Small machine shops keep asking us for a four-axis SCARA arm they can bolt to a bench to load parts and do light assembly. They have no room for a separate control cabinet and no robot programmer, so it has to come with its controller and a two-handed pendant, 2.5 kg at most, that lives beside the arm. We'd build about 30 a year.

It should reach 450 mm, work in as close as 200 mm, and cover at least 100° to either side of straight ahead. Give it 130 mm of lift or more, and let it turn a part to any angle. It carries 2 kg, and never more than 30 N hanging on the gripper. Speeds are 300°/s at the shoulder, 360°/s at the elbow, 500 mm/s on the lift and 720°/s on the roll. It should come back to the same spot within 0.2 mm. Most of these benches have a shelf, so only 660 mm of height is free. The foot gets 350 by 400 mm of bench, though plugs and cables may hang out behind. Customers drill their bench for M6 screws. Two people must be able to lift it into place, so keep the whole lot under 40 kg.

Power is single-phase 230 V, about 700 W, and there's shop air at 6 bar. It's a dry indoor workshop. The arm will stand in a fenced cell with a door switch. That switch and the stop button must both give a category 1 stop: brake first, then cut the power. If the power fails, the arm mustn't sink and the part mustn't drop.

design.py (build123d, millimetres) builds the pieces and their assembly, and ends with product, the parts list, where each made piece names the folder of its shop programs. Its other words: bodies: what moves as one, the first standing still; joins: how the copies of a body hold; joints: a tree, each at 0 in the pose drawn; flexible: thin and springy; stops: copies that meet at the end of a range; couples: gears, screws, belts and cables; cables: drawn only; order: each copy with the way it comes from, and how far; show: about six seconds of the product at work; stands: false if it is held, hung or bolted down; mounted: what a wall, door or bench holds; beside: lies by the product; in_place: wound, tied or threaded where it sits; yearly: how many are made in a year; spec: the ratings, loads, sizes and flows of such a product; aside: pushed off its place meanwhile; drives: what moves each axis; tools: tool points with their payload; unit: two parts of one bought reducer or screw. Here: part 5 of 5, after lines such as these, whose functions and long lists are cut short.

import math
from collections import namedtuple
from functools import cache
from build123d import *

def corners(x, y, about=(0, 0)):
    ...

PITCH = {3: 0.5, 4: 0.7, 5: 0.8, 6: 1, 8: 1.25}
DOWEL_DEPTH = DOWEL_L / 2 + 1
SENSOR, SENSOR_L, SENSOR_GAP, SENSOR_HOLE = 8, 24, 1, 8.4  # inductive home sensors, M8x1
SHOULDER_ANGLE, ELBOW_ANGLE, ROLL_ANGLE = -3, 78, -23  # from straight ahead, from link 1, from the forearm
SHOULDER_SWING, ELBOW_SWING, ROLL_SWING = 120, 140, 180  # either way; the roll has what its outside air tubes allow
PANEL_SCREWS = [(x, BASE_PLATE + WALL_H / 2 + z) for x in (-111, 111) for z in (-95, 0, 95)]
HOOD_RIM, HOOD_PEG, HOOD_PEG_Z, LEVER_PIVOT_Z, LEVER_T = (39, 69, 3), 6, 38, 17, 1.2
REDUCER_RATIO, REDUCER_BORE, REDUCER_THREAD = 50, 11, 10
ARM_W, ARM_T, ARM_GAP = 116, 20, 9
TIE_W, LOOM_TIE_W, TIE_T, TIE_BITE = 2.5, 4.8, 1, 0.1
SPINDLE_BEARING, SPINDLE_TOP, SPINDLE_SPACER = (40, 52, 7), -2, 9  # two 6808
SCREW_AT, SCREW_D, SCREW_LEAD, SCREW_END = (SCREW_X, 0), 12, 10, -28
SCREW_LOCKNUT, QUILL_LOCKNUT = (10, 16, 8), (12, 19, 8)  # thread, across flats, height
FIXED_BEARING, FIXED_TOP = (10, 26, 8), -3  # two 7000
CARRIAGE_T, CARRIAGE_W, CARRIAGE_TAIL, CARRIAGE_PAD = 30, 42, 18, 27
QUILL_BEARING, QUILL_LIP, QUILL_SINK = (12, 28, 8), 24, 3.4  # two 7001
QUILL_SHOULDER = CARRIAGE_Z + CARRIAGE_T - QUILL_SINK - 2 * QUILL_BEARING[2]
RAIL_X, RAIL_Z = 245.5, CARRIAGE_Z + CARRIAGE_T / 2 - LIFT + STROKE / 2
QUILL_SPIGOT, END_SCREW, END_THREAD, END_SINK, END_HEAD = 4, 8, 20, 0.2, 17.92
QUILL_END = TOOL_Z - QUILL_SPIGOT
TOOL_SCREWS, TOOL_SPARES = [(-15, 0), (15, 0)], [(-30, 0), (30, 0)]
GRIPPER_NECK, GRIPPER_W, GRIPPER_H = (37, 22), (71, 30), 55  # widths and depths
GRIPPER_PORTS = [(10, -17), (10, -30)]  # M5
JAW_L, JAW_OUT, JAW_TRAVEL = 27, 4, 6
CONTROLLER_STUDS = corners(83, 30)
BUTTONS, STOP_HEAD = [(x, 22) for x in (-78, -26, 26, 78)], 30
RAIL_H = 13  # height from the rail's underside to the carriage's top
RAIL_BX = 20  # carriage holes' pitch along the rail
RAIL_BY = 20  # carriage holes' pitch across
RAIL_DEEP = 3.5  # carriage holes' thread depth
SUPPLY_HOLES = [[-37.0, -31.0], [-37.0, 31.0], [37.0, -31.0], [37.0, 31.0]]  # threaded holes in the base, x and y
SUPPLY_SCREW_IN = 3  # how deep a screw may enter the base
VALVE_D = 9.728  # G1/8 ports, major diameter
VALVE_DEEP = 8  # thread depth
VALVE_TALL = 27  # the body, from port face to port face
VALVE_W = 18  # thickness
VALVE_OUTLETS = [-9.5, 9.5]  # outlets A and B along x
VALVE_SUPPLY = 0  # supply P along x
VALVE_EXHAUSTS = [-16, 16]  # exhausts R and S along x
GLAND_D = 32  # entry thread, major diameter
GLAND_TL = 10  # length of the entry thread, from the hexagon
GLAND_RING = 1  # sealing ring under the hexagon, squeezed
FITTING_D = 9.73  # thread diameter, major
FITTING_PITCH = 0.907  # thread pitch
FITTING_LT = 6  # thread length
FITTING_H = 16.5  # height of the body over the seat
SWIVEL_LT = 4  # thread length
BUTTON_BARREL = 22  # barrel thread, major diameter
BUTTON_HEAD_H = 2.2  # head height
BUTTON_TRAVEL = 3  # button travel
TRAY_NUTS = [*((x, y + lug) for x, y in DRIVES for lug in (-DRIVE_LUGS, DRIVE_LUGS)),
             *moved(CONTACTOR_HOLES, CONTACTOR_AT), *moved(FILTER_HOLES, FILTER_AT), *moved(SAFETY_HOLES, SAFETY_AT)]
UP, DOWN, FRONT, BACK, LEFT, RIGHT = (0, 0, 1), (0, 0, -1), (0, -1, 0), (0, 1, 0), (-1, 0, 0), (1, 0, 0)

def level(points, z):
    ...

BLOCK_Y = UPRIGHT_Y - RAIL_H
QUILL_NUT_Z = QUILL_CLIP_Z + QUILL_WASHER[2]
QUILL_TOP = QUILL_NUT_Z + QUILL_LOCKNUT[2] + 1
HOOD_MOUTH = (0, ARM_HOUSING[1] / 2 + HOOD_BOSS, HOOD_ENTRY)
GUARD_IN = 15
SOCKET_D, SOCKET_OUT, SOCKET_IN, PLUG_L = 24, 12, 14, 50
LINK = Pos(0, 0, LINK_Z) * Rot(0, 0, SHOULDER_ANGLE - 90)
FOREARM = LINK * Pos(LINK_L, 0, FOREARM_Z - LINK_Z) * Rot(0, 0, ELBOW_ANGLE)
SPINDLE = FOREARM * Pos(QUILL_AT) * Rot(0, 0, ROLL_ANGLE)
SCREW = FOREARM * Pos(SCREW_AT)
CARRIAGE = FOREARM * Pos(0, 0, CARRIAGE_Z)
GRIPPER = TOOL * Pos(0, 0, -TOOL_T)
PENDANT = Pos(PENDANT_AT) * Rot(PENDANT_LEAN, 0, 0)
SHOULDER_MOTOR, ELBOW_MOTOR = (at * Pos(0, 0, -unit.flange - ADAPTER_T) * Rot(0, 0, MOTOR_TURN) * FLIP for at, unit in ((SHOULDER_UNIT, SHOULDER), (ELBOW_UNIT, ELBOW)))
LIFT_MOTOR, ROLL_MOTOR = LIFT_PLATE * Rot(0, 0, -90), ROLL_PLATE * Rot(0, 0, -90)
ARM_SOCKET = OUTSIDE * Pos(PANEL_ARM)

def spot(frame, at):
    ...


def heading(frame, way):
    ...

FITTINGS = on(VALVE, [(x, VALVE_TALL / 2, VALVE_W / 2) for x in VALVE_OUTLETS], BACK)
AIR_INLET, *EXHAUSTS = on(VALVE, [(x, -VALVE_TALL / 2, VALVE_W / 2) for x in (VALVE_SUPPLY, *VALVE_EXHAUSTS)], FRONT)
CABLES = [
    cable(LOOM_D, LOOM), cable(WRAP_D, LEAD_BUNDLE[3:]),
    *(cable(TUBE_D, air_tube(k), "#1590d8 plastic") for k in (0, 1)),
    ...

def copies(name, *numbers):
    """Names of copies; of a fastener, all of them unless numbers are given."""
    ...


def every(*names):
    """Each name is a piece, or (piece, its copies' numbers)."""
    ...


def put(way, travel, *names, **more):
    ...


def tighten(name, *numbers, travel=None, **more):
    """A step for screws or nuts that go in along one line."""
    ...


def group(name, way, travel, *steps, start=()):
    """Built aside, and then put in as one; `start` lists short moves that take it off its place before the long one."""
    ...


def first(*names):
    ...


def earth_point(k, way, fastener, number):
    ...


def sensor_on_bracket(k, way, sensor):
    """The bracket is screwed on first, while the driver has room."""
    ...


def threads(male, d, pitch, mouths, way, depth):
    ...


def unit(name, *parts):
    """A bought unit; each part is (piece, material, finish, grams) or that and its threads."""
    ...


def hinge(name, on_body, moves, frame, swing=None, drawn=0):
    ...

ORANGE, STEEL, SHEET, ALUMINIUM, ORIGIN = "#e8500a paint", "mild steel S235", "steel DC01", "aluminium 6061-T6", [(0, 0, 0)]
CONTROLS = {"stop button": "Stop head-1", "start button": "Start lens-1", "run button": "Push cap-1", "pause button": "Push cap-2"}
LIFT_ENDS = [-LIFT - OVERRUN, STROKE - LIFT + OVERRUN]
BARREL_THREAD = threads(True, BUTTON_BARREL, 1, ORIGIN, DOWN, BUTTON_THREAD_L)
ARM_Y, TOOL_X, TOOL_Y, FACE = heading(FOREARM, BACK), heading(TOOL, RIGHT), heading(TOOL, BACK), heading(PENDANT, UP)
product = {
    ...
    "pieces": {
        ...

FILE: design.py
        **unit("ball spline 20, hollow shaft with machined ends, and flanged nut, 66 N m", ("Spline nut", "bearing steel", "ground steel", 240),
               ("Quill", "bearing steel", "chrome", 650, threads(True, 12, 1, [(0, 0, QUILL_TOP)], DOWN, QUILL_TOP - QUILL_NUT_Z + 1) + threads(False, END_SCREW, PITCH[END_SCREW], [(0, 0, QUILL_END)], UP, END_THREAD))),
        **unit("profile rail and carriage miniature 12, long, 205 long, 3.72 kN", ("Rail", "bearing steel", "ground steel", 133),
               ("Rail block", "bearing steel", "ground steel", 54, threads(False, 3, 0.5, level(corners(RAIL_BX / 2, RAIL_BY / 2), RAIL_H), DOWN, RAIL_DEEP))),
        **unit("spring-applied brake 0.5 N m, 24 V, 7 W, bore 6, with flange, 46 x 25", ("Brake", "steel", "zinc steel", 190), ("Brake disc", "steel", "black linings", 13)),
        **unit("urethane rubber buffer ring 16 x 40 x 11, 90 Shore A", ("Shoulder buffer", "polyurethane rubber", "black rubber", 14)),
        **unit("urethane rubber buffer ring 16 x 40 x 7, 90 Shore A", ("Elbow buffer", "polyurethane rubber", "black rubber", 9)),
        **unit("urethane rubber washer 11.6 x 24 x 5, 90 Shore A", ("Stroke ring", "polyurethane rubber", "black rubber", 2)),
        **unit("urethane rubber washer 14 x 24 x 5, 90 Shore A", ("Top ring", "polyurethane rubber", "black rubber", 1.8)),
        **{piece: {"bought": f"bearing locknut M{d}x1 with locking screw, {flats} across flats, {h} high", "material": "steel", "finish": "blackened steel", "grams": d, "threads": threads(False, d, 1, ORIGIN, UP, h)}
           for piece, (d, flats, h) in (("Screw locknut", SCREW_LOCKNUT), ("Quill locknut", QUILL_LOCKNUT))},
        **unit("inductive proximity sensor M8 x 1, flush, 24 V, NPN, 2 mm", ("Home sensor", "brass", "nickel", 10, threads(True, SENSOR, 1, [(0, 0, 0.5)], UP, SENSOR_L - 0.5))),
        **unit("external circlip without lugs, 40 x 1.75, for a DIN 471 groove", ("Sleeve circlip", "spring steel", "blackened steel", 6)),
        **unit("bore circlip DIN 472 28 x 1.2, groove 29.4 x 1.3", ("Carriage circlip", "spring steel", "blackened steel", 2)),
        **unit("socket cap screw M6, of a length to suit the bench", ("Foot bolt", "stainless steel 304", "stainless steel", 5)),
        **unit("slotted shoulder screw DIN 923 M4 x 3", ("Tray stud", "steel", "zinc steel", 2.7, threads(True, 4, 0.7, ORIGIN, DOWN, 5))),
        **unit("serrated lock washer DIN 6798 A M4, toothed", ("Earth washer", "spring steel", "zinc steel", 0.1)),
        **unit("crimp ring terminal M4, bare, bent up, 1.5 mm2", ("Earth lug", "copper", "tin", 0.8)),
        **unit("brass earth bar 10 x 8 x 66, five screw terminals", ("Earth bar", "brass", "brass", 41)),
        **unit("self-adhesive cable clip 16 x 16, nylon", ("Lead clip", "pa66", "black plastic", 0.6)),
        **unit("nylon snap bush for a 10 mm hole, bore 8, 8 mm wall", ("Cable bush", "pa6", "black plastic", 0.3)),
        **unit("large washer ISO 7093 M6", ("Foot washer", "stainless steel 304", "stainless steel", 3)),
        **unit("aluminium round spacer M5 x 6, plain, outside 10", ("Plate spacer", "aluminium", "aluminium", 1)),
        **unit("P-clip 21 mm, band 12 wide, rubber-lined steel, M5", ("Loom clip", "steel", "black rubber", 12)),
        **{name: {"bought": f"nylon cable tie, {width} wide, drawn round {what}", "material": "pa66", "finish": "black plastic", "grams": grams, "flexible": True} for name, width, grams, what in (
            ("Tube tie", TIE_W, 0.2, "two 6 mm tubes"), ("Anchor tie", TIE_W, 0.2, "two 6 mm tubes and a plate's edge"), ("Bundle tie", TIE_W, 0.2, "four leads and two tubes"),
            ("Lead tie", TIE_W, 0.2, "four leads"), ("Loom tie", LOOM_TIE_W, 0.5, "a 21 mm loom and two tubes"))},
        **unit("parallel gripper with double-acting air cylinder, bore 20, 2 x 6 mm stroke, 100 N at 6 bar, one round and one oblong dowel hole", ("Gripper guide", "steel", "bright steel", 36), ("Gripper jaw", "steel", "bright steel", 30),
               ("Gripper", "aluminium", "#b5a66e paint", 190, threads(False, 4, 0.7, level(TOOL_SCREWS, 0), DOWN, 9) + threads(False, 5, 0.8, [(x, GRIPPER_NECK[1] / 2, z) for x, z in GRIPPER_PORTS], FRONT, 6))),
        **unit("push-in elbow M5, 6 mm tube, swivelling, 10 bar", ("Swivel stud", "brass", "nickel", 2.5, threads(True, 5, 0.8, ORIGIN, DOWN, SWIVEL_LT)),
               ("Swivel body", "pbt", "black plastic", 3.9), ("Swivel collar", "pom", "blue plastic", 0.3)),
        **unit("pneumatic solenoid valve 5/2, G1/8, 24 V DC, two coils", ("Valve ends", "pa6", "black plastic", 12), ("Valve coil", "pa6 over copper", "black plastic", 110),
               ("Valve", "aluminium", "aluminium", 58, threads(False, VALVE_D, FITTING_PITCH, [(x, VALVE_TALL / 2, VALVE_W / 2) for x in VALVE_OUTLETS], FRONT, VALVE_DEEP)
                + threads(False, VALVE_D, FITTING_PITCH, [(x, -VALVE_TALL / 2, VALVE_W / 2) for x in (VALVE_SUPPLY, *VALVE_EXHAUSTS)], BACK, VALVE_DEEP))),
        **unit("push-in pneumatic fitting G1/8, 6 mm tube, straight, 10 bar", ("Fitting collar", "pom", "blue plastic", 0.3),
               ("Valve fitting", "brass", "nickel", 9, threads(True, FITTING_D, FITTING_PITCH, ORIGIN, DOWN, FITTING_LT))),
        **unit("air line coupler plug, nominal bore 5, G1/8 male", ("Air plug", "brass", "nickel", 9, threads(True, VALVE_D, FITTING_PITCH, ORIGIN, DOWN, 6))),
        **unit("pneumatic silencer G1/8, sintered bronze", ("Silencer", "brass", "brass", 8, threads(True, VALVE_D, FITTING_PITCH, ORIGIN, DOWN, 6))),
        **unit("AC servo drive 400 W, 230 V, 2.8 A, 8.4 A peak, step and direction, with safe torque off, built-in chopper and 100 ohm 50 W braking resistor, dynamic braking, brake and index outputs, and its plugs",
               ("Servo drive", "aluminium", "dark grey plastic", 680), ("Drive plugs", "pa6", "green plastic", 30)),
        **unit("enclosed power supply 24 V 50 W, 2.2 A, 99 x 82 x 30", ("Supply terminal cover", "pc", "clear", 1.5),
               ("Power supply", "aluminium", "aluminium", 230, threads(False, 3, 0.5, level(SUPPLY_HOLES, 0), UP, SUPPLY_SCREW_IN))),
        **unit("mini contactor 3 poles and a mirror contact, 9 A, 230 V, coil 24 V DC 3.5 W with suppressor", ("Contactor", "pa6", "light grey plastic", 190)),
        **unit("safety relay 24 V, 3.5 W, two channels, monitored reset, contacts 6 A instant and delayed 0.3 s", ("Safety relay", "pa6", "yellow plastic", 210)),
        **unit("mains filter 250 V, 10 A", ("Mains filter", "steel", "zinc steel", 90)),
        **unit("IEC appliance inlet with switch and 8 A slow fuse, C14, 10 A, screwed", ("Mains inlet", "pa6", "black plastic", 28), ("Mains rocker", "pc", "red plastic", 1.5)),
        **unit("axial fan 60 x 60 x 25, 24 V, 38 m3/h", ("Fan frame", "pbt, glass-filled", "black plastic", 37.7), ("Fan rotor", "pbt, glass-filled", "dark grey plastic", 26), ("Fan leads", "copper wire in pvc", "red plastic", 0.2)),
        **unit("cable gland M32 x 1.5, cable 11 to 21 mm, nylon, IP68", ("Loom gland", "pa6", "black plastic", 16.7, threads(True, GLAND_D, 1.5, [(0, 0, GLAND_RING)], DOWN, GLAND_TL)),
               ("Loom gland seal", "rubber", "black", 5), ("Loom gland dome", "pa6", "black plastic", 10.1)),
        **unit("rectangular industrial connector size 10 B, keyed, 42 contacts and earth, 250 V, 10 A: bulkhead housing with locking lever",
               ("Arm socket", "aluminium", "grey paint", 150), ("Arm socket lever", "steel", "zinc steel", 20)),
        **unit("rectangular industrial connector size 10 B, keyed, 42 contacts and earth, 250 V, 10 A: hood with M32 side entry",
               ("Arm plug", "aluminium", "grey paint", 220, threads(False, GLAND_D, 1.5, [HOOD_MOUTH], FRONT, GLAND_TL + 2))),
        **unit("circular panel socket M12, A-coded, 4 pins, 60 V, 4 A, M16 mounting thread", ("Guard socket", "brass", "nickel", 20, threads(True, 16, 1.5, ORIGIN, DOWN, GUARD_IN))),
        **unit("cable gland M16 x 1.5, cable 4.5 to 10 mm, one-piece", ("Small gland", "pa6", "black plastic", 7, threads(True, 16, 1.5, ORIGIN, DOWN, 8))),
        **unit("hex lock nut M16x1.5, 19 across flats, 2.8 high", ("Small gland nut", "brass", "nickel", 3, threads(False, 16, 1.5, ORIGIN, UP, 2.8))),
        **unit("circular panel socket M24, keyed, 42 pins, 60 V, 3 A", ("Pendant socket", "zinc", "nickel", 35, threads(True, SOCKET_D, 1, ORIGIN, DOWN, SOCKET_IN) + threads(True, SOCKET_D, 1, [(0, 0, 2)], UP, SOCKET_OUT - 2))),
        **unit("hex lock nut M24x1, 30 across flats, 4 high", ("Socket nut", "brass", "nickel", 10, threads(False, SOCKET_D, 1, ORIGIN, UP, 4))),
        **unit("circular cable plug M24, keyed, 42 contacts, 60 V, 3 A", ("Pendant plug", "zinc", "nickel", 55, threads(False, SOCKET_D, 1, [(0, 0, 4)], UP, SOCKET_OUT - 4))),
        **unit("four-axis motion controller with 3.5 inch screen and keypad, 24 V, 10 W", ("Controller screen", "glass", "black plastic", 30), ("Controller keys", "silicone", "grey plastic", 5),
               ("Controller plugs", "pa6", "green plastic", 15), ("Controller", "abs", "#2c3446 plastic", 330, threads(True, 3, 0.5, level(CONTROLLER_STUDS, 0), DOWN, 7))),
        **unit("metal emergency stop button 22 mm, 30 mm head, twist release, 2 NC, 3 A", ("Stop button", "stainless steel 304", "stainless steel", 35, BARREL_THREAD), ("Stop head", "aluminium", "#b8182e paint", 12)),
        **unit("lit panel push button 22 mm, momentary, 5 A, green 24 V", ("Start button", "stainless steel 304", "stainless steel", 27, BARREL_THREAD), ("Start lens", "pc", "#18e060 plastic", 1)),
        **unit("panel push button 22 mm, momentary, flush, 5 A", ("Push button", "stainless steel 304", "stainless steel", 27, BARREL_THREAD), ("Push cap", "stainless steel 304", "stainless steel", 5)),
        **unit("hex lock nut M22x1, 25 across flats, 3 high", ("Button nut", "brass", "nickel", 5, threads(False, BUTTON_BARREL, 1, ORIGIN, UP, 3))),
        **unit("USB A socket on an extension lead, 5 V", ("USB socket", "pvc", "black plastic", 4)),
    },
    "bodies": {
        # The pendant stands loose, and the ties of the hanging tubes only bind them; these are listed with the body that they move with
        "base": ["Foot plate-1"],
        "shoulder rotor": every("Shoulder rotor", "Shoulder wave generator", "Shoulder shaft screw"),
        "link": every("Link", "Shoulder flexspline", "Elbow flexspline", "Shoulder stop pin", "Shoulder buffer", "Stop block", ("Stop dowel", 1, 2), "Stop block screw", ("Home vane", 1, 2), "Vane screw",
                      ("Link dowel", 1, 2), ("Output O-ring", 1, 2), "Shoulder output screw", "Elbow output screw"),
        "forearm": every("Forearm", "Elbow reducer", "Elbow adapter", ("O-ring", 2), ("Motor O-ring", 2), "Elbow stop pin", "Elbow buffer", "Top ring", ("Lead clip", *range(1, 7)),
                         ("Earth lug", 4), ("Earth washer", 4), ("Earth screw", 2), ("Home sensor", 2, 3, 4), ("Motor", 1, 2, 3), ("Lead box screws", 1, 2, 3), ("Forearm dowel", *range(1, 7)),
                         ("Lift cheek", 1, 2), ("Roll cheek", 1, 2), ("Plate spacer", 1, 2, 3, 4), ("Motor plate", 1, 2), ("Plate washer", *range(1, 9)), "Lift belt", "Roll belt", "Loom clip",
                         "Spindle housing", ("Spindle bearing outer", 1, 2), "Spindle spacer", ("Screw bearing outer", 1, 2), "Bearing cap", ("Upright", 1, 2), "Rail", ("Rail dowel", 1, 2),
                         ("Sensor bracket", 1, 2), ("Bridge dowel", 1, 2), "Bridge", "Cable bush", "Top bearing outer", "Brake", "Cover", "Anchor tie", "Bundle tie", ("Lead tie", 1, 2),
                         "Elbow motor screw", "Elbow flange screw", "Elbow sensor nut", "Clip screw", "Lift motor screw", "Roll motor screw", "Lift bracket screw", "Roll bracket screw",
                         "Housing screw", "Cap screw", "Rail screw", "Sensor bracket screw", "Bracket sensor nut", "Upright screw", "Bridge screw", "Brake screw", "Cover screw"),
        "elbow rotor": every(("Rotor", 1), "Elbow wave generator", "Elbow shaft screw"),
        "lift rotor": every(("Rotor", 2), "Lift pulley", "Lift set screw", ("Shaft washer", 1), ("Pulley screw", 1)),
        "roll rotor": every(("Rotor", 3), "Roll pulley", "Roll set screw", ("Shaft washer", 2), ("Pulley screw", 2)),
        "screw": every("Ball screw", "Screw key", "Screw collar", "Screw pulley", "Screw spacer", ("Screw bearing inner", 1, 2), "Screw locknut", "Stroke ring", "Top bearing inner", "Brake disc"),
        "spindle": every("Spline sleeve", ("Spindle bearing inner", 1, 2), "Sleeve circlip", "Roll wheel", "Roll vane", "Spline nut", "Spline screw"),
        "carriage": every("Carriage", "Ball nut", "Ball nut screw", "Rail block", "Block screw", ("Quill bearing outer", 1, 2), "Quill shim", "Carriage circlip", ("Tube tie", 2)),
        "quill": every("Quill", ("Quill bearing inner", 1, 2), "Quill washer", "Quill locknut", "Tool clamp", "Clamp set screw", "Tool plate", ("Tool dowel", 1, 2), "End screw",
                       "Gripper", "Gripper guide", "Gripper screw", ("Swivel stud", 1, 2), ("Swivel body", 1, 2), ("Swivel collar", 1, 2), ("Tube tie", 1)),
        "right jaw": ["Gripper jaw-1"],
        "left jaw": ["Gripper jaw-2"],
        **{name: [cap] for name, cap in CONTROLS.items()},
    },
    "joins": [
        # MIG fillet and butt welds, ground flush outside
        *([wall, plate, "weld"] for wall in every("Front wall", ("Side wall", 1, 2)) for plate in every("Foot plate", "Top plate")),
        *(["Front wall-1", wall, "weld"] for wall in copies("Side wall", 1, 2)),
        *([dog, "Top plate-1", "weld"] for dog in copies("Stop dog", 1, 2)),
        *([f"Grip-{k}", f"Handle bracket-{k}", "weld"] for k in (1, 2)),
        *([f"Wall nut-{k}", f"Side wall-{1 if x < 0 else 2}", "press"] for k, (x, _) in enumerate(PANEL_SCREWS, 1)),
        ["Earth stud-1", "Tray-1", "press"], ["Earth stud-2", "Lid-1", "press"],
        *([nut, "Tray-1", "press"] for nut in copies("Unit nut", *range(1, len(TRAY_NUTS) + 1))),
        *([stud, "Rear panel-1", "press"] for stud in every(("Board standoff", 1, 2, 3, 4), ("Bar stud", 1, 2))),
        *([nut, "Pendant back-1", "press"] for nut in copies("Handle nut", 1, 2, 3, 4)),
        *([pin, "Link-1", "press"] for pin in every("Shoulder stop pin", ("Stop dowel", 1, 2), ("Link dowel", 1, 2))),
        *([pin, "Forearm-1", "press"] for pin in every("Elbow stop pin", ("Forearm dowel", *range(1, 7)))),
        *([f"{pin}-{k}", seat_piece, "press"] for k in (1, 2) for pin, seat_piece in (("Bridge dowel", "Bridge-1"), ("Rail dowel", "Upright-2"), ("Tool dowel", "Tool plate-1"))),
        *([f"{joint} buffer-1", f"{joint} stop pin-1", "press"] for joint in ("Shoulder", "Elbow")),
        *([f"{bearing_ring}-{k}", seat_piece, "press"] for k in (1, 2) for bearing_ring, seat_piece in (
            ("Spindle bearing inner", "Spline sleeve-1"), ("Screw bearing outer", "Forearm-1"), ("Quill bearing outer", "Carriage-1"))),
        ["Top bearing outer-1", "Bridge-1", "press"], ["Stroke ring-1", "Ball screw-1", "press"], ["Screw key-1", "Ball screw-1", "press"],
        ["Top ring-1", "Bridge-1", "glue"],
        *([f"Lead clip-{k}", seat_piece, "glue"] for k, seat_piece in enumerate(("Lift cheek-2", "Roll cheek-2", "Upright-2", "Upright-2", "Upright-1", "Forearm-1"), 1)),
        *([foot, "Pendant back-1", "glue"] for foot in copies("Rubber foot", 1, 2, 3, 4)), ["Anchor tie-1", "Roll cheek-1", "tie"],
        ["Sleeve circlip-1", "Spline sleeve-1", "snap"], ["Carriage circlip-1", "Carriage-1", "snap"], ["Cable bush-1", "Bridge-1", "snap"],
    ],
    "joints": [
        hinge("shoulder", "base", "link", LINK, SHOULDER_SWING, SHOULDER_ANGLE),
        hinge("elbow", "link", "forearm", FOREARM * Pos(0, 0, -ARM_T), ELBOW_SWING, ELBOW_ANGLE),
        {"name": "lift", "type": "slide", "on": "forearm", "moves": "carriage", "at": list(spot(CARRIAGE, (RAIL_X, BLOCK_Y, CARRIAGE_T / 2))), "axis": list(UP), "range": LIFT_ENDS},
        hinge("roll", "carriage", "quill", SPINDLE * Pos(0, 0, QUILL_SHOULDER + QUILL_BEARING[2]), ROLL_SWING, ROLL_ANGLE),
        hinge("shoulder rotor", "base", "shoulder rotor", SHOULDER_MOTOR), hinge("elbow rotor", "forearm", "elbow rotor", ELBOW_MOTOR),
        hinge("lift rotor", "forearm", "lift rotor", LIFT_MOTOR), hinge("roll rotor", "forearm", "roll rotor", ROLL_MOTOR),
        hinge("screw", "forearm", "screw", SCREW * Pos(0, 0, FIXED_TOP)), hinge("spindle", "forearm", "spindle", SPINDLE * Pos(0, 0, SPINDLE_TOP)),
        *({"name": f"{side} jaw", "type": "slide", "on": "quill", "moves": f"{side} jaw", "at": list(spot(GRIPPER, (way * JAW_L / 2, 0, -GRIPPER_H))), "axis": list(TOOL_X * way), "range": [0, JAW_TRAVEL]}
          for side, way in (("right", 1), ("left", -1))),
        # The stop button latches and is twisted free; its joint is only the push
        *({"name": name, "type": "slide", "on": "base", "moves": name, "at": list(spot(PENDANT, (*at, BUTTON_HEAD_H))), "axis": list(-FACE), "range": [0, BUTTON_TRAVEL]} for name, at in zip(CONTROLS, BUTTONS)),
    ],
    "stops": [{"joint": "lift", "at": LIFT_ENDS[0], "between": ["Ball nut-1", "Stroke ring-1"]}, {"joint": "lift", "at": LIFT_ENDS[1], "between": ["Ball nut-1", "Top ring-1"]}],
    "couples": [  # the belts run open between the brackets, so the robot belongs in a fenced cell, whose door switch goes to the guard socket
        {"follows": "shoulder rotor", "drive": "shoulder", "ratio": -REDUCER_RATIO, "between": ["Shoulder wave generator-1", "Shoulder flexspline-1"], "unit": True},
        {"follows": "elbow rotor", "drive": "elbow", "ratio": REDUCER_RATIO, "between": ["Elbow wave generator-1", "Elbow flexspline-1"], "unit": True},
        {"follows": "screw", "drive": "lift", "ratio": -360 / SCREW_LEAD, "between": ["Ball screw-1", "Ball nut-1"], "unit": True},
        {"follows": "lift rotor", "drive": "screw", "between": ["Lift pulley-1", "Screw pulley-1"], "belt": "Lift belt-1"},
        {"follows": "spindle", "drive": "roll", "ratio": 1, "between": ["Spline nut-1", "Quill-1"], "unit": True},
        {"follows": "roll rotor", "drive": "spindle", "between": ["Roll pulley-1", "Roll wheel-1"], "belt": "Roll belt-1"},
    ],
    "drives": [  # the shoulder and elbow are limited in their drives to the reducers' ratings
        {"joint": "shoulder", "by": ["Shoulder motor-1", "Shoulder rotor-1"], "rated": 25, "peak": 56, "speed": 300},
        {"joint": "elbow", "by": ["Motor-1", "Rotor-1"], "rated": 16, "peak": 34, "speed": 360},
        # The lift's peak only speeds its load up: its drive trips when it pushes against something with the rated force
        {"joint": "lift", "by": ["Motor-2", "Rotor-2"], "rated": 200, "peak": 600, "speed": 500, "brake": True},
        {"joint": "roll", "by": ["Motor-3", "Rotor-3"], "rated": 1.8, "peak": 5.4, "speed": 720},
        # One piston works both jaws together; each is listed with half of its force
        *({"joint": f"{side} jaw", "by": ["Gripper-1", f"Gripper jaw-{k}"], "rated": 50, "peak": 50, "speed": 100} for k, side in ((1, "right"), (2, "left"))),
    ],
    # The arm carries 2 kg; the gripper takes that with fingers that fit round or under the work, and about 0.5 kg by friction alone
    "tools": [{"on": "Gripper-1", "at": list(spot(GRIPPER, (0, 0, -GRIPPER_H - JAW_OUT))), "payload_kg": 2}],
    "cables": CABLES,
    # Screws on the arm and in the reducers go in with medium thread locker.
    "order": [
        first("Foot plate"), put(UP, 20, "Front wall"), put(BACK, 20, ("Side wall", 1, 2)), put(UP, 20, "Top plate"), put(UP, 10, ("Stop dog", 1, 2)),
        # The base is welded in a jig; then its foot and the reducer's seat are milled, and it is powder coated. All else goes in after that.
        *({"put": copies("Wall nut", *numbers), "path": [[0, -5, 0], [30 * way, 0, 0], [0, 30, 0]]} for numbers, way in (((1, 2, 3), -1), ((4, 5, 6), 1))),
        put(UP, 10, ("Tray stud", 1, 2)), *({"put": [piece], "path": [[0, 0, -30], [30, 0, 0], [0, 60, 0]]} for piece in every("Earth washer", "Earth lug", ("Earth screw", 1))),
        *group("shoulder", DOWN, 260, first("Shoulder reducer", "Shoulder flexspline", "Shoulder wave generator"), put(DOWN, 10, ("O-ring", 1)), put(DOWN, 15, "Shoulder adapter"),
               put(DOWN, 5, ("Motor O-ring", 1)), put(DOWN, 40, "Shoulder motor", "Shoulder rotor"), tighten("Shoulder motor screw", travel=130), tighten("Shoulder shaft screw", travel=35)),
        tighten("Shoulder flange screw"), put(UP, 30, ("Home sensor", 1)), tighten("Shoulder sensor nut"),
        # The tray is wired on the bench. What is plugged in after that, the drives and the board, lies under the lid.
        *group("electrics", BACK, 340, first("Tray"), put(UP, 12, ("Unit nut", *range(1, len(TRAY_NUTS) + 1))), put(DOWN, 12, ("Earth stud", 1)), *earth_point(2, UP, "Earth nut", 1),
               put(UP, 10, "Power supply", "Supply terminal cover"), tighten("Supply screw"), put(UP, 40, "Contactor", "Mains filter", "Safety relay"),
               *(put(UP, 60, ("Servo drive", k), ("Drive plugs", k)) for k in range(1, 5)), tighten("Unit screw")),
        tighten("Tray screw"),
        *group("rear panel", BACK, 50, first("Rear panel"), put(BACK, 20, ("Board standoff", 1, 2, 3, 4), ("Bar stud", 1, 2)), put(BACK, 20, "Pendant socket", "Guard socket", ("Small gland", 2)),
               put(BACK, 20, "Arm socket", "Arm socket lever"),
               put(FRONT, 20, "Socket nut", ("Small gland nut", 2, 3)), tighten("Arm socket screw"), tighten("Arm socket nut"),
               put(BACK, 40, "Mains inlet", "Mains rocker"), tighten("Inlet screw"), put(FRONT, 30, "Fan frame", "Fan rotor", "Fan leads"), put(BACK, 15, ("Fan screw", 1, 2, 3, 4)),
               put(FRONT, 20, "Earth bar"), put(FRONT, 10, ("Earth washer", 5, 6)), tighten("Earth nut", 3, 4), put(FRONT, 10, "Interface board"), tighten("Board screw"),
               *group("valve", BACK, 20, first("Valve", "Valve ends", "Valve coil"), *(put(UP, 12, ("Valve fitting", k), ("Fitting collar", k)) for k in (1, 2)),
                      put(DOWN, 12, "Air plug"), put(DOWN, 12, ("Silencer", 1, 2))),
               tighten("Valve screw"), tighten("Panel nut")),
        tighten("Panel screw"),
        *group("lid", UP, 15, first("Lid"), put(UP, 12, ("Earth stud", 2)), *earth_point(3, DOWN, "Earth nut", 2)),
        tighten("Lid screw"), tighten("Lid button screw"),
        put(UP, 10, ("Foot washer", 1, 2, 3)), put(UP, 20, ("Foot bolt", 1, 2, 3)),
        *group("link", UP, 25, first("Link"), put(DOWN, 20, "Shoulder stop pin", ("Link dowel", 1), ("Output O-ring", 1), ("Home vane", 1)), tighten("Vane screw", 1, 2),
               put(UP, 15, ("Stop dowel", 1, 2), ("Link dowel", 2), ("Output O-ring", 2), ("Home vane", 2)), tighten("Vane screw", 3, 4),
               put(UP, 12, "Stop block"), tighten("Stop block screw"), put(DOWN, 15, "Shoulder buffer")),
        tighten("Shoulder output screw"),
        *group("forearm", UP, 25, first("Forearm"), put(UP, 10, ("Forearm dowel", *range(1, 7))), put(DOWN, 20, "Elbow stop pin"), put(DOWN, 12, "Elbow buffer"),
               put(UP, 30, ("Home sensor", 2)), tighten("Elbow sensor nut"), put(UP, 10, ("Lead clip", 6)),
               *group("spindle", DOWN, 50, first("Spline sleeve"), put(DOWN, 35, ("Spindle bearing outer", 1), ("Spindle bearing inner", 1)), put(DOWN, 25, "Spindle spacer"),
                      put(DOWN, 15, ("Spindle bearing outer", 2), ("Spindle bearing inner", 2)), put(DOWN, 8, "Sleeve circlip"), put(DOWN, 35, "Spindle housing")),
               tighten("Housing screw"), *(put(DOWN, 25, ("Screw bearing outer", k), ("Screw bearing inner", k)) for k in (1, 2)),
               put(UP, 20, "Roll wheel"), put(UP, 10, "Roll vane"), put(UP, 20, "Roll belt"), put(UP, 150, "Spline nut", "Quill"), tighten("Spline screw"),
               *group("lift", UP, 60, first("Ball screw", "Ball nut"), put(DOWN, 85, "Stroke ring"),
                      *group("carriage", UP, 140, first("Carriage"), *(put(UP, 25, ("Quill bearing outer", k), ("Quill bearing inner", k)) for k in (1, 2)),
                             put(UP, 8, "Quill shim"), put(UP, 8, "Carriage circlip")),
                      tighten("Ball nut screw"), put(DOWN, 80, "Screw collar"), put(heading(SCREW, RIGHT), 8, "Screw key"), put(DOWN, 80, "Screw pulley"),
                      put(DOWN, 75, "Lift belt"), put(DOWN, 60, "Screw spacer")),
               put(UP, 15, "Quill washer"), put(UP, 12, "Quill locknut"), put(DOWN, 12, "Screw locknut"), put(DOWN, 10, "Bearing cap"), tighten("Cap screw"),
               *group("guide", ARM_Y, 90, first(("Upright", 2)), put(-ARM_Y, 15, ("Rail dowel", 1, 2)), put(-ARM_Y, 15, "Rail", "Rail block"), tighten("Rail screw", 1, 2, 3, 7, 8),
                      tighten("Rail screw", 4, 5, 6, aside={"Rail block-1": [0, 0, -70]}), put(-ARM_Y, 10, ("Lead clip", 3, 4)), start=[(0, 0, DOWEL_DEPTH)]),
               tighten("Upright screw", 3, 4), tighten("Block screw", travel=65),
               *group("front upright", -ARM_Y, 60, first(("Upright", 1)), *sensor_on_bracket(1, ARM_Y, 4), put(ARM_Y, 10, ("Lead clip", 5)), start=[(0, 0, DOWEL_DEPTH)]), tighten("Upright screw", 1, 2),
               *group("bridge", UP, 45, first("Bridge"), put(DOWN, 10, ("Bridge dowel", 1, 2), "Top ring"), put(UP, 12, "Cable bush"), put(UP, 12, "Top bearing outer", "Top bearing inner"),
                      *sensor_on_bracket(2, DOWN, 3)),
               tighten("Bridge screw"), put(UP, 20, "Brake", "Brake disc"), tighten("Brake screw"),
               put(UP, 15, ("Lift cheek", 1, 2), ("Roll cheek", 1, 2)), put(UP, 10, ("Plate spacer", 1, 2, 3, 4)), put(-ARM_Y, 3, ("Lead clip", 1, 2)),
               # Each belt is spread by hand to let its pulleys' flanges through, and is tightened by sliding the motor plate
               *(step for axis, k in (("Roll", 2), ("Lift", 1)) for step in (
                   *group(f"{axis.lower()} motor", UP, 60, first(("Motor", k + 1), ("Rotor", k + 1), ("Lead box screws", k + 1)), put(DOWN, 35, ("Motor plate", k)),
                          tighten(f"{axis} motor screw", travel=110), put(DOWN, 35, f"{axis} pulley"), put(DOWN, 10, ("Shaft washer", k)), tighten("Pulley screw", k), tighten(f"{axis} set screw")),
                   put(UP, 10, ("Plate washer", *range(4 * k - 3, 4 * k + 1))), tighten(f"{axis} bracket screw"))),
               put(UP, 40, "Elbow reducer", "Elbow flexspline", "Elbow wave generator"), put(UP, 10, ("O-ring", 2)), put(UP, 15, "Elbow adapter"), tighten("Elbow flange screw"),
               put(UP, 5, ("Motor O-ring", 2)), put(UP, 40, ("Motor", 1), ("Rotor", 1), ("Lead box screws", 1)), tighten("Elbow motor screw", travel=110), tighten("Elbow shaft screw", travel=35),
               put(UP, 10, "Loom clip"), tighten("Clip screw"), *earth_point(4, UP, "Earth screw", 2)),
        tighten("Elbow output screw"), put(UP, 330, "Cover"), tighten("Cover screw"),
        *group("tool flange", DOWN, 20, first("Tool plate"), put(UP, 20, ("Tool dowel", 1, 2)), put(UP, 10, "Tool clamp")), tighten("End screw"), tighten("Clamp set screw"),
        *group("gripper", DOWN, 20, first("Gripper", "Gripper guide", ("Gripper jaw", 1, 2)), *(put(TOOL_Y, 15, ("Swivel stud", k), ("Swivel body", k), ("Swivel collar", k)) for k in (1, 2))),
        {"put": copies("Gripper screw"), "path": [[0, 0, 28], [round(v, 2) for v in TOOL_Y * -60]]},
        {"group": "arm plug", "steps": [first("Arm plug"), put(UP, 15, "Loom gland", "Loom gland seal", "Loom gland dome")]},
        {"put": ["@arm plug"], "from": list(BACK), "travel": 30, "aside": {"Arm socket lever-1": list(heading(ARM_SOCKET, LEFT) * 2 * HOOD_PEG)}},  # with the lever open
        {"put": every(("Tube tie", 1, 2), "Anchor tie", "Bundle tie", ("Lead tie", 1, 2), ("Loom tie", 1, 2)), "in_place": "tied"},
        *(step for k in (1, 2) for step in [{"group": f"handle {k}", "steps": [first(("Handle bracket", k)), put(FACE, 30, ("Grip", k))]}]),
        *group("pendant", UP, 50, first("Pendant case"), put(FACE, 40, "Controller", "Controller screen", "Controller keys"), tighten("Controller nut"), put(LEFT, 10, "Controller plugs"),
               put(FACE, 45, "Stop button", "Stop head"), put(FACE, 45, "Start button", "Start lens"), *(put(FACE, 45, ("Push button", k), ("Push cap", k)) for k in (1, 2)),
               put(-FACE, 45, ("Button nut", 1, 2, 3, 4)),
               *group("pendant back", -FACE, 45, first("Pendant back"), put(LEFT, 5, ("Handle nut", 1, 2)), put(RIGHT, 5, ("Handle nut", 3, 4)), put(-FACE, 15, "Small gland"), put(FACE, 12, "Small gland nut"),
                      put(DOWN, 5, ("Rubber foot", 1, 2, 3, 4))),
               *(step for k, way in ((1, RIGHT), (2, LEFT)) for step in ({"put": [f"@handle {k}"], "from": list(way), "travel": 20}, tighten("Handle screw", 2 * k - 1, 2 * k)))),
        put(FRONT, 30, "USB socket"), put(BACK, 15, "Pendant plug"),
    ],
    "show": [
        {"move": {"lift": 55, "right jaw": JAW_TRAVEL, "left jaw": JAW_TRAVEL, "shoulder": 35, "elbow": -35}, "seconds": 0.8},
        {"move": {"lift": -80}, "seconds": 0.6}, {"move": {"right jaw": 0, "left jaw": 0}, "seconds": 0.3}, {"move": {"lift": 60}, "seconds": 0.6},
        {"move": {"shoulder": -15, "elbow": -110, "roll": 150}, "seconds": 1.3},
        {"move": {"lift": -80}, "seconds": 0.6}, {"move": {"right jaw": JAW_TRAVEL, "left jaw": JAW_TRAVEL}, "seconds": 0.3}, {"move": {"lift": 60}, "seconds": 0.6},
        {"move": {"shoulder": 0, "elbow": 0, "roll": 0, "lift": 0, "right jaw": 0, "left jaw": 0}, "seconds": 1.3},
    ],
    "stands": False,
    "mounted": every("Foot plate", ("Foot bolt", 1, 2, 3)),
    "beside": ["Pendant back-1"],
    "spec": {"grams": 31000, "volts": 230, "watts": 700,
             "loads": [{"on": "Gripper-1", "newtons": 30, "way": list(DOWN)}, {"joint": "shoulder", "newton_metres": 56}, {"joint": "elbow", "newton_metres": 34}],
             # From the air line through the valve to one of its two outlets; the tubes to the gripper are among the cables
             "flows": [{"of": "air", "bar": 6, "in": list(spot(AIR_INLET, (0, 0, 20))), "out": list(spot(FITTINGS[0], (0, 0, FITTING_H)))}]},
}
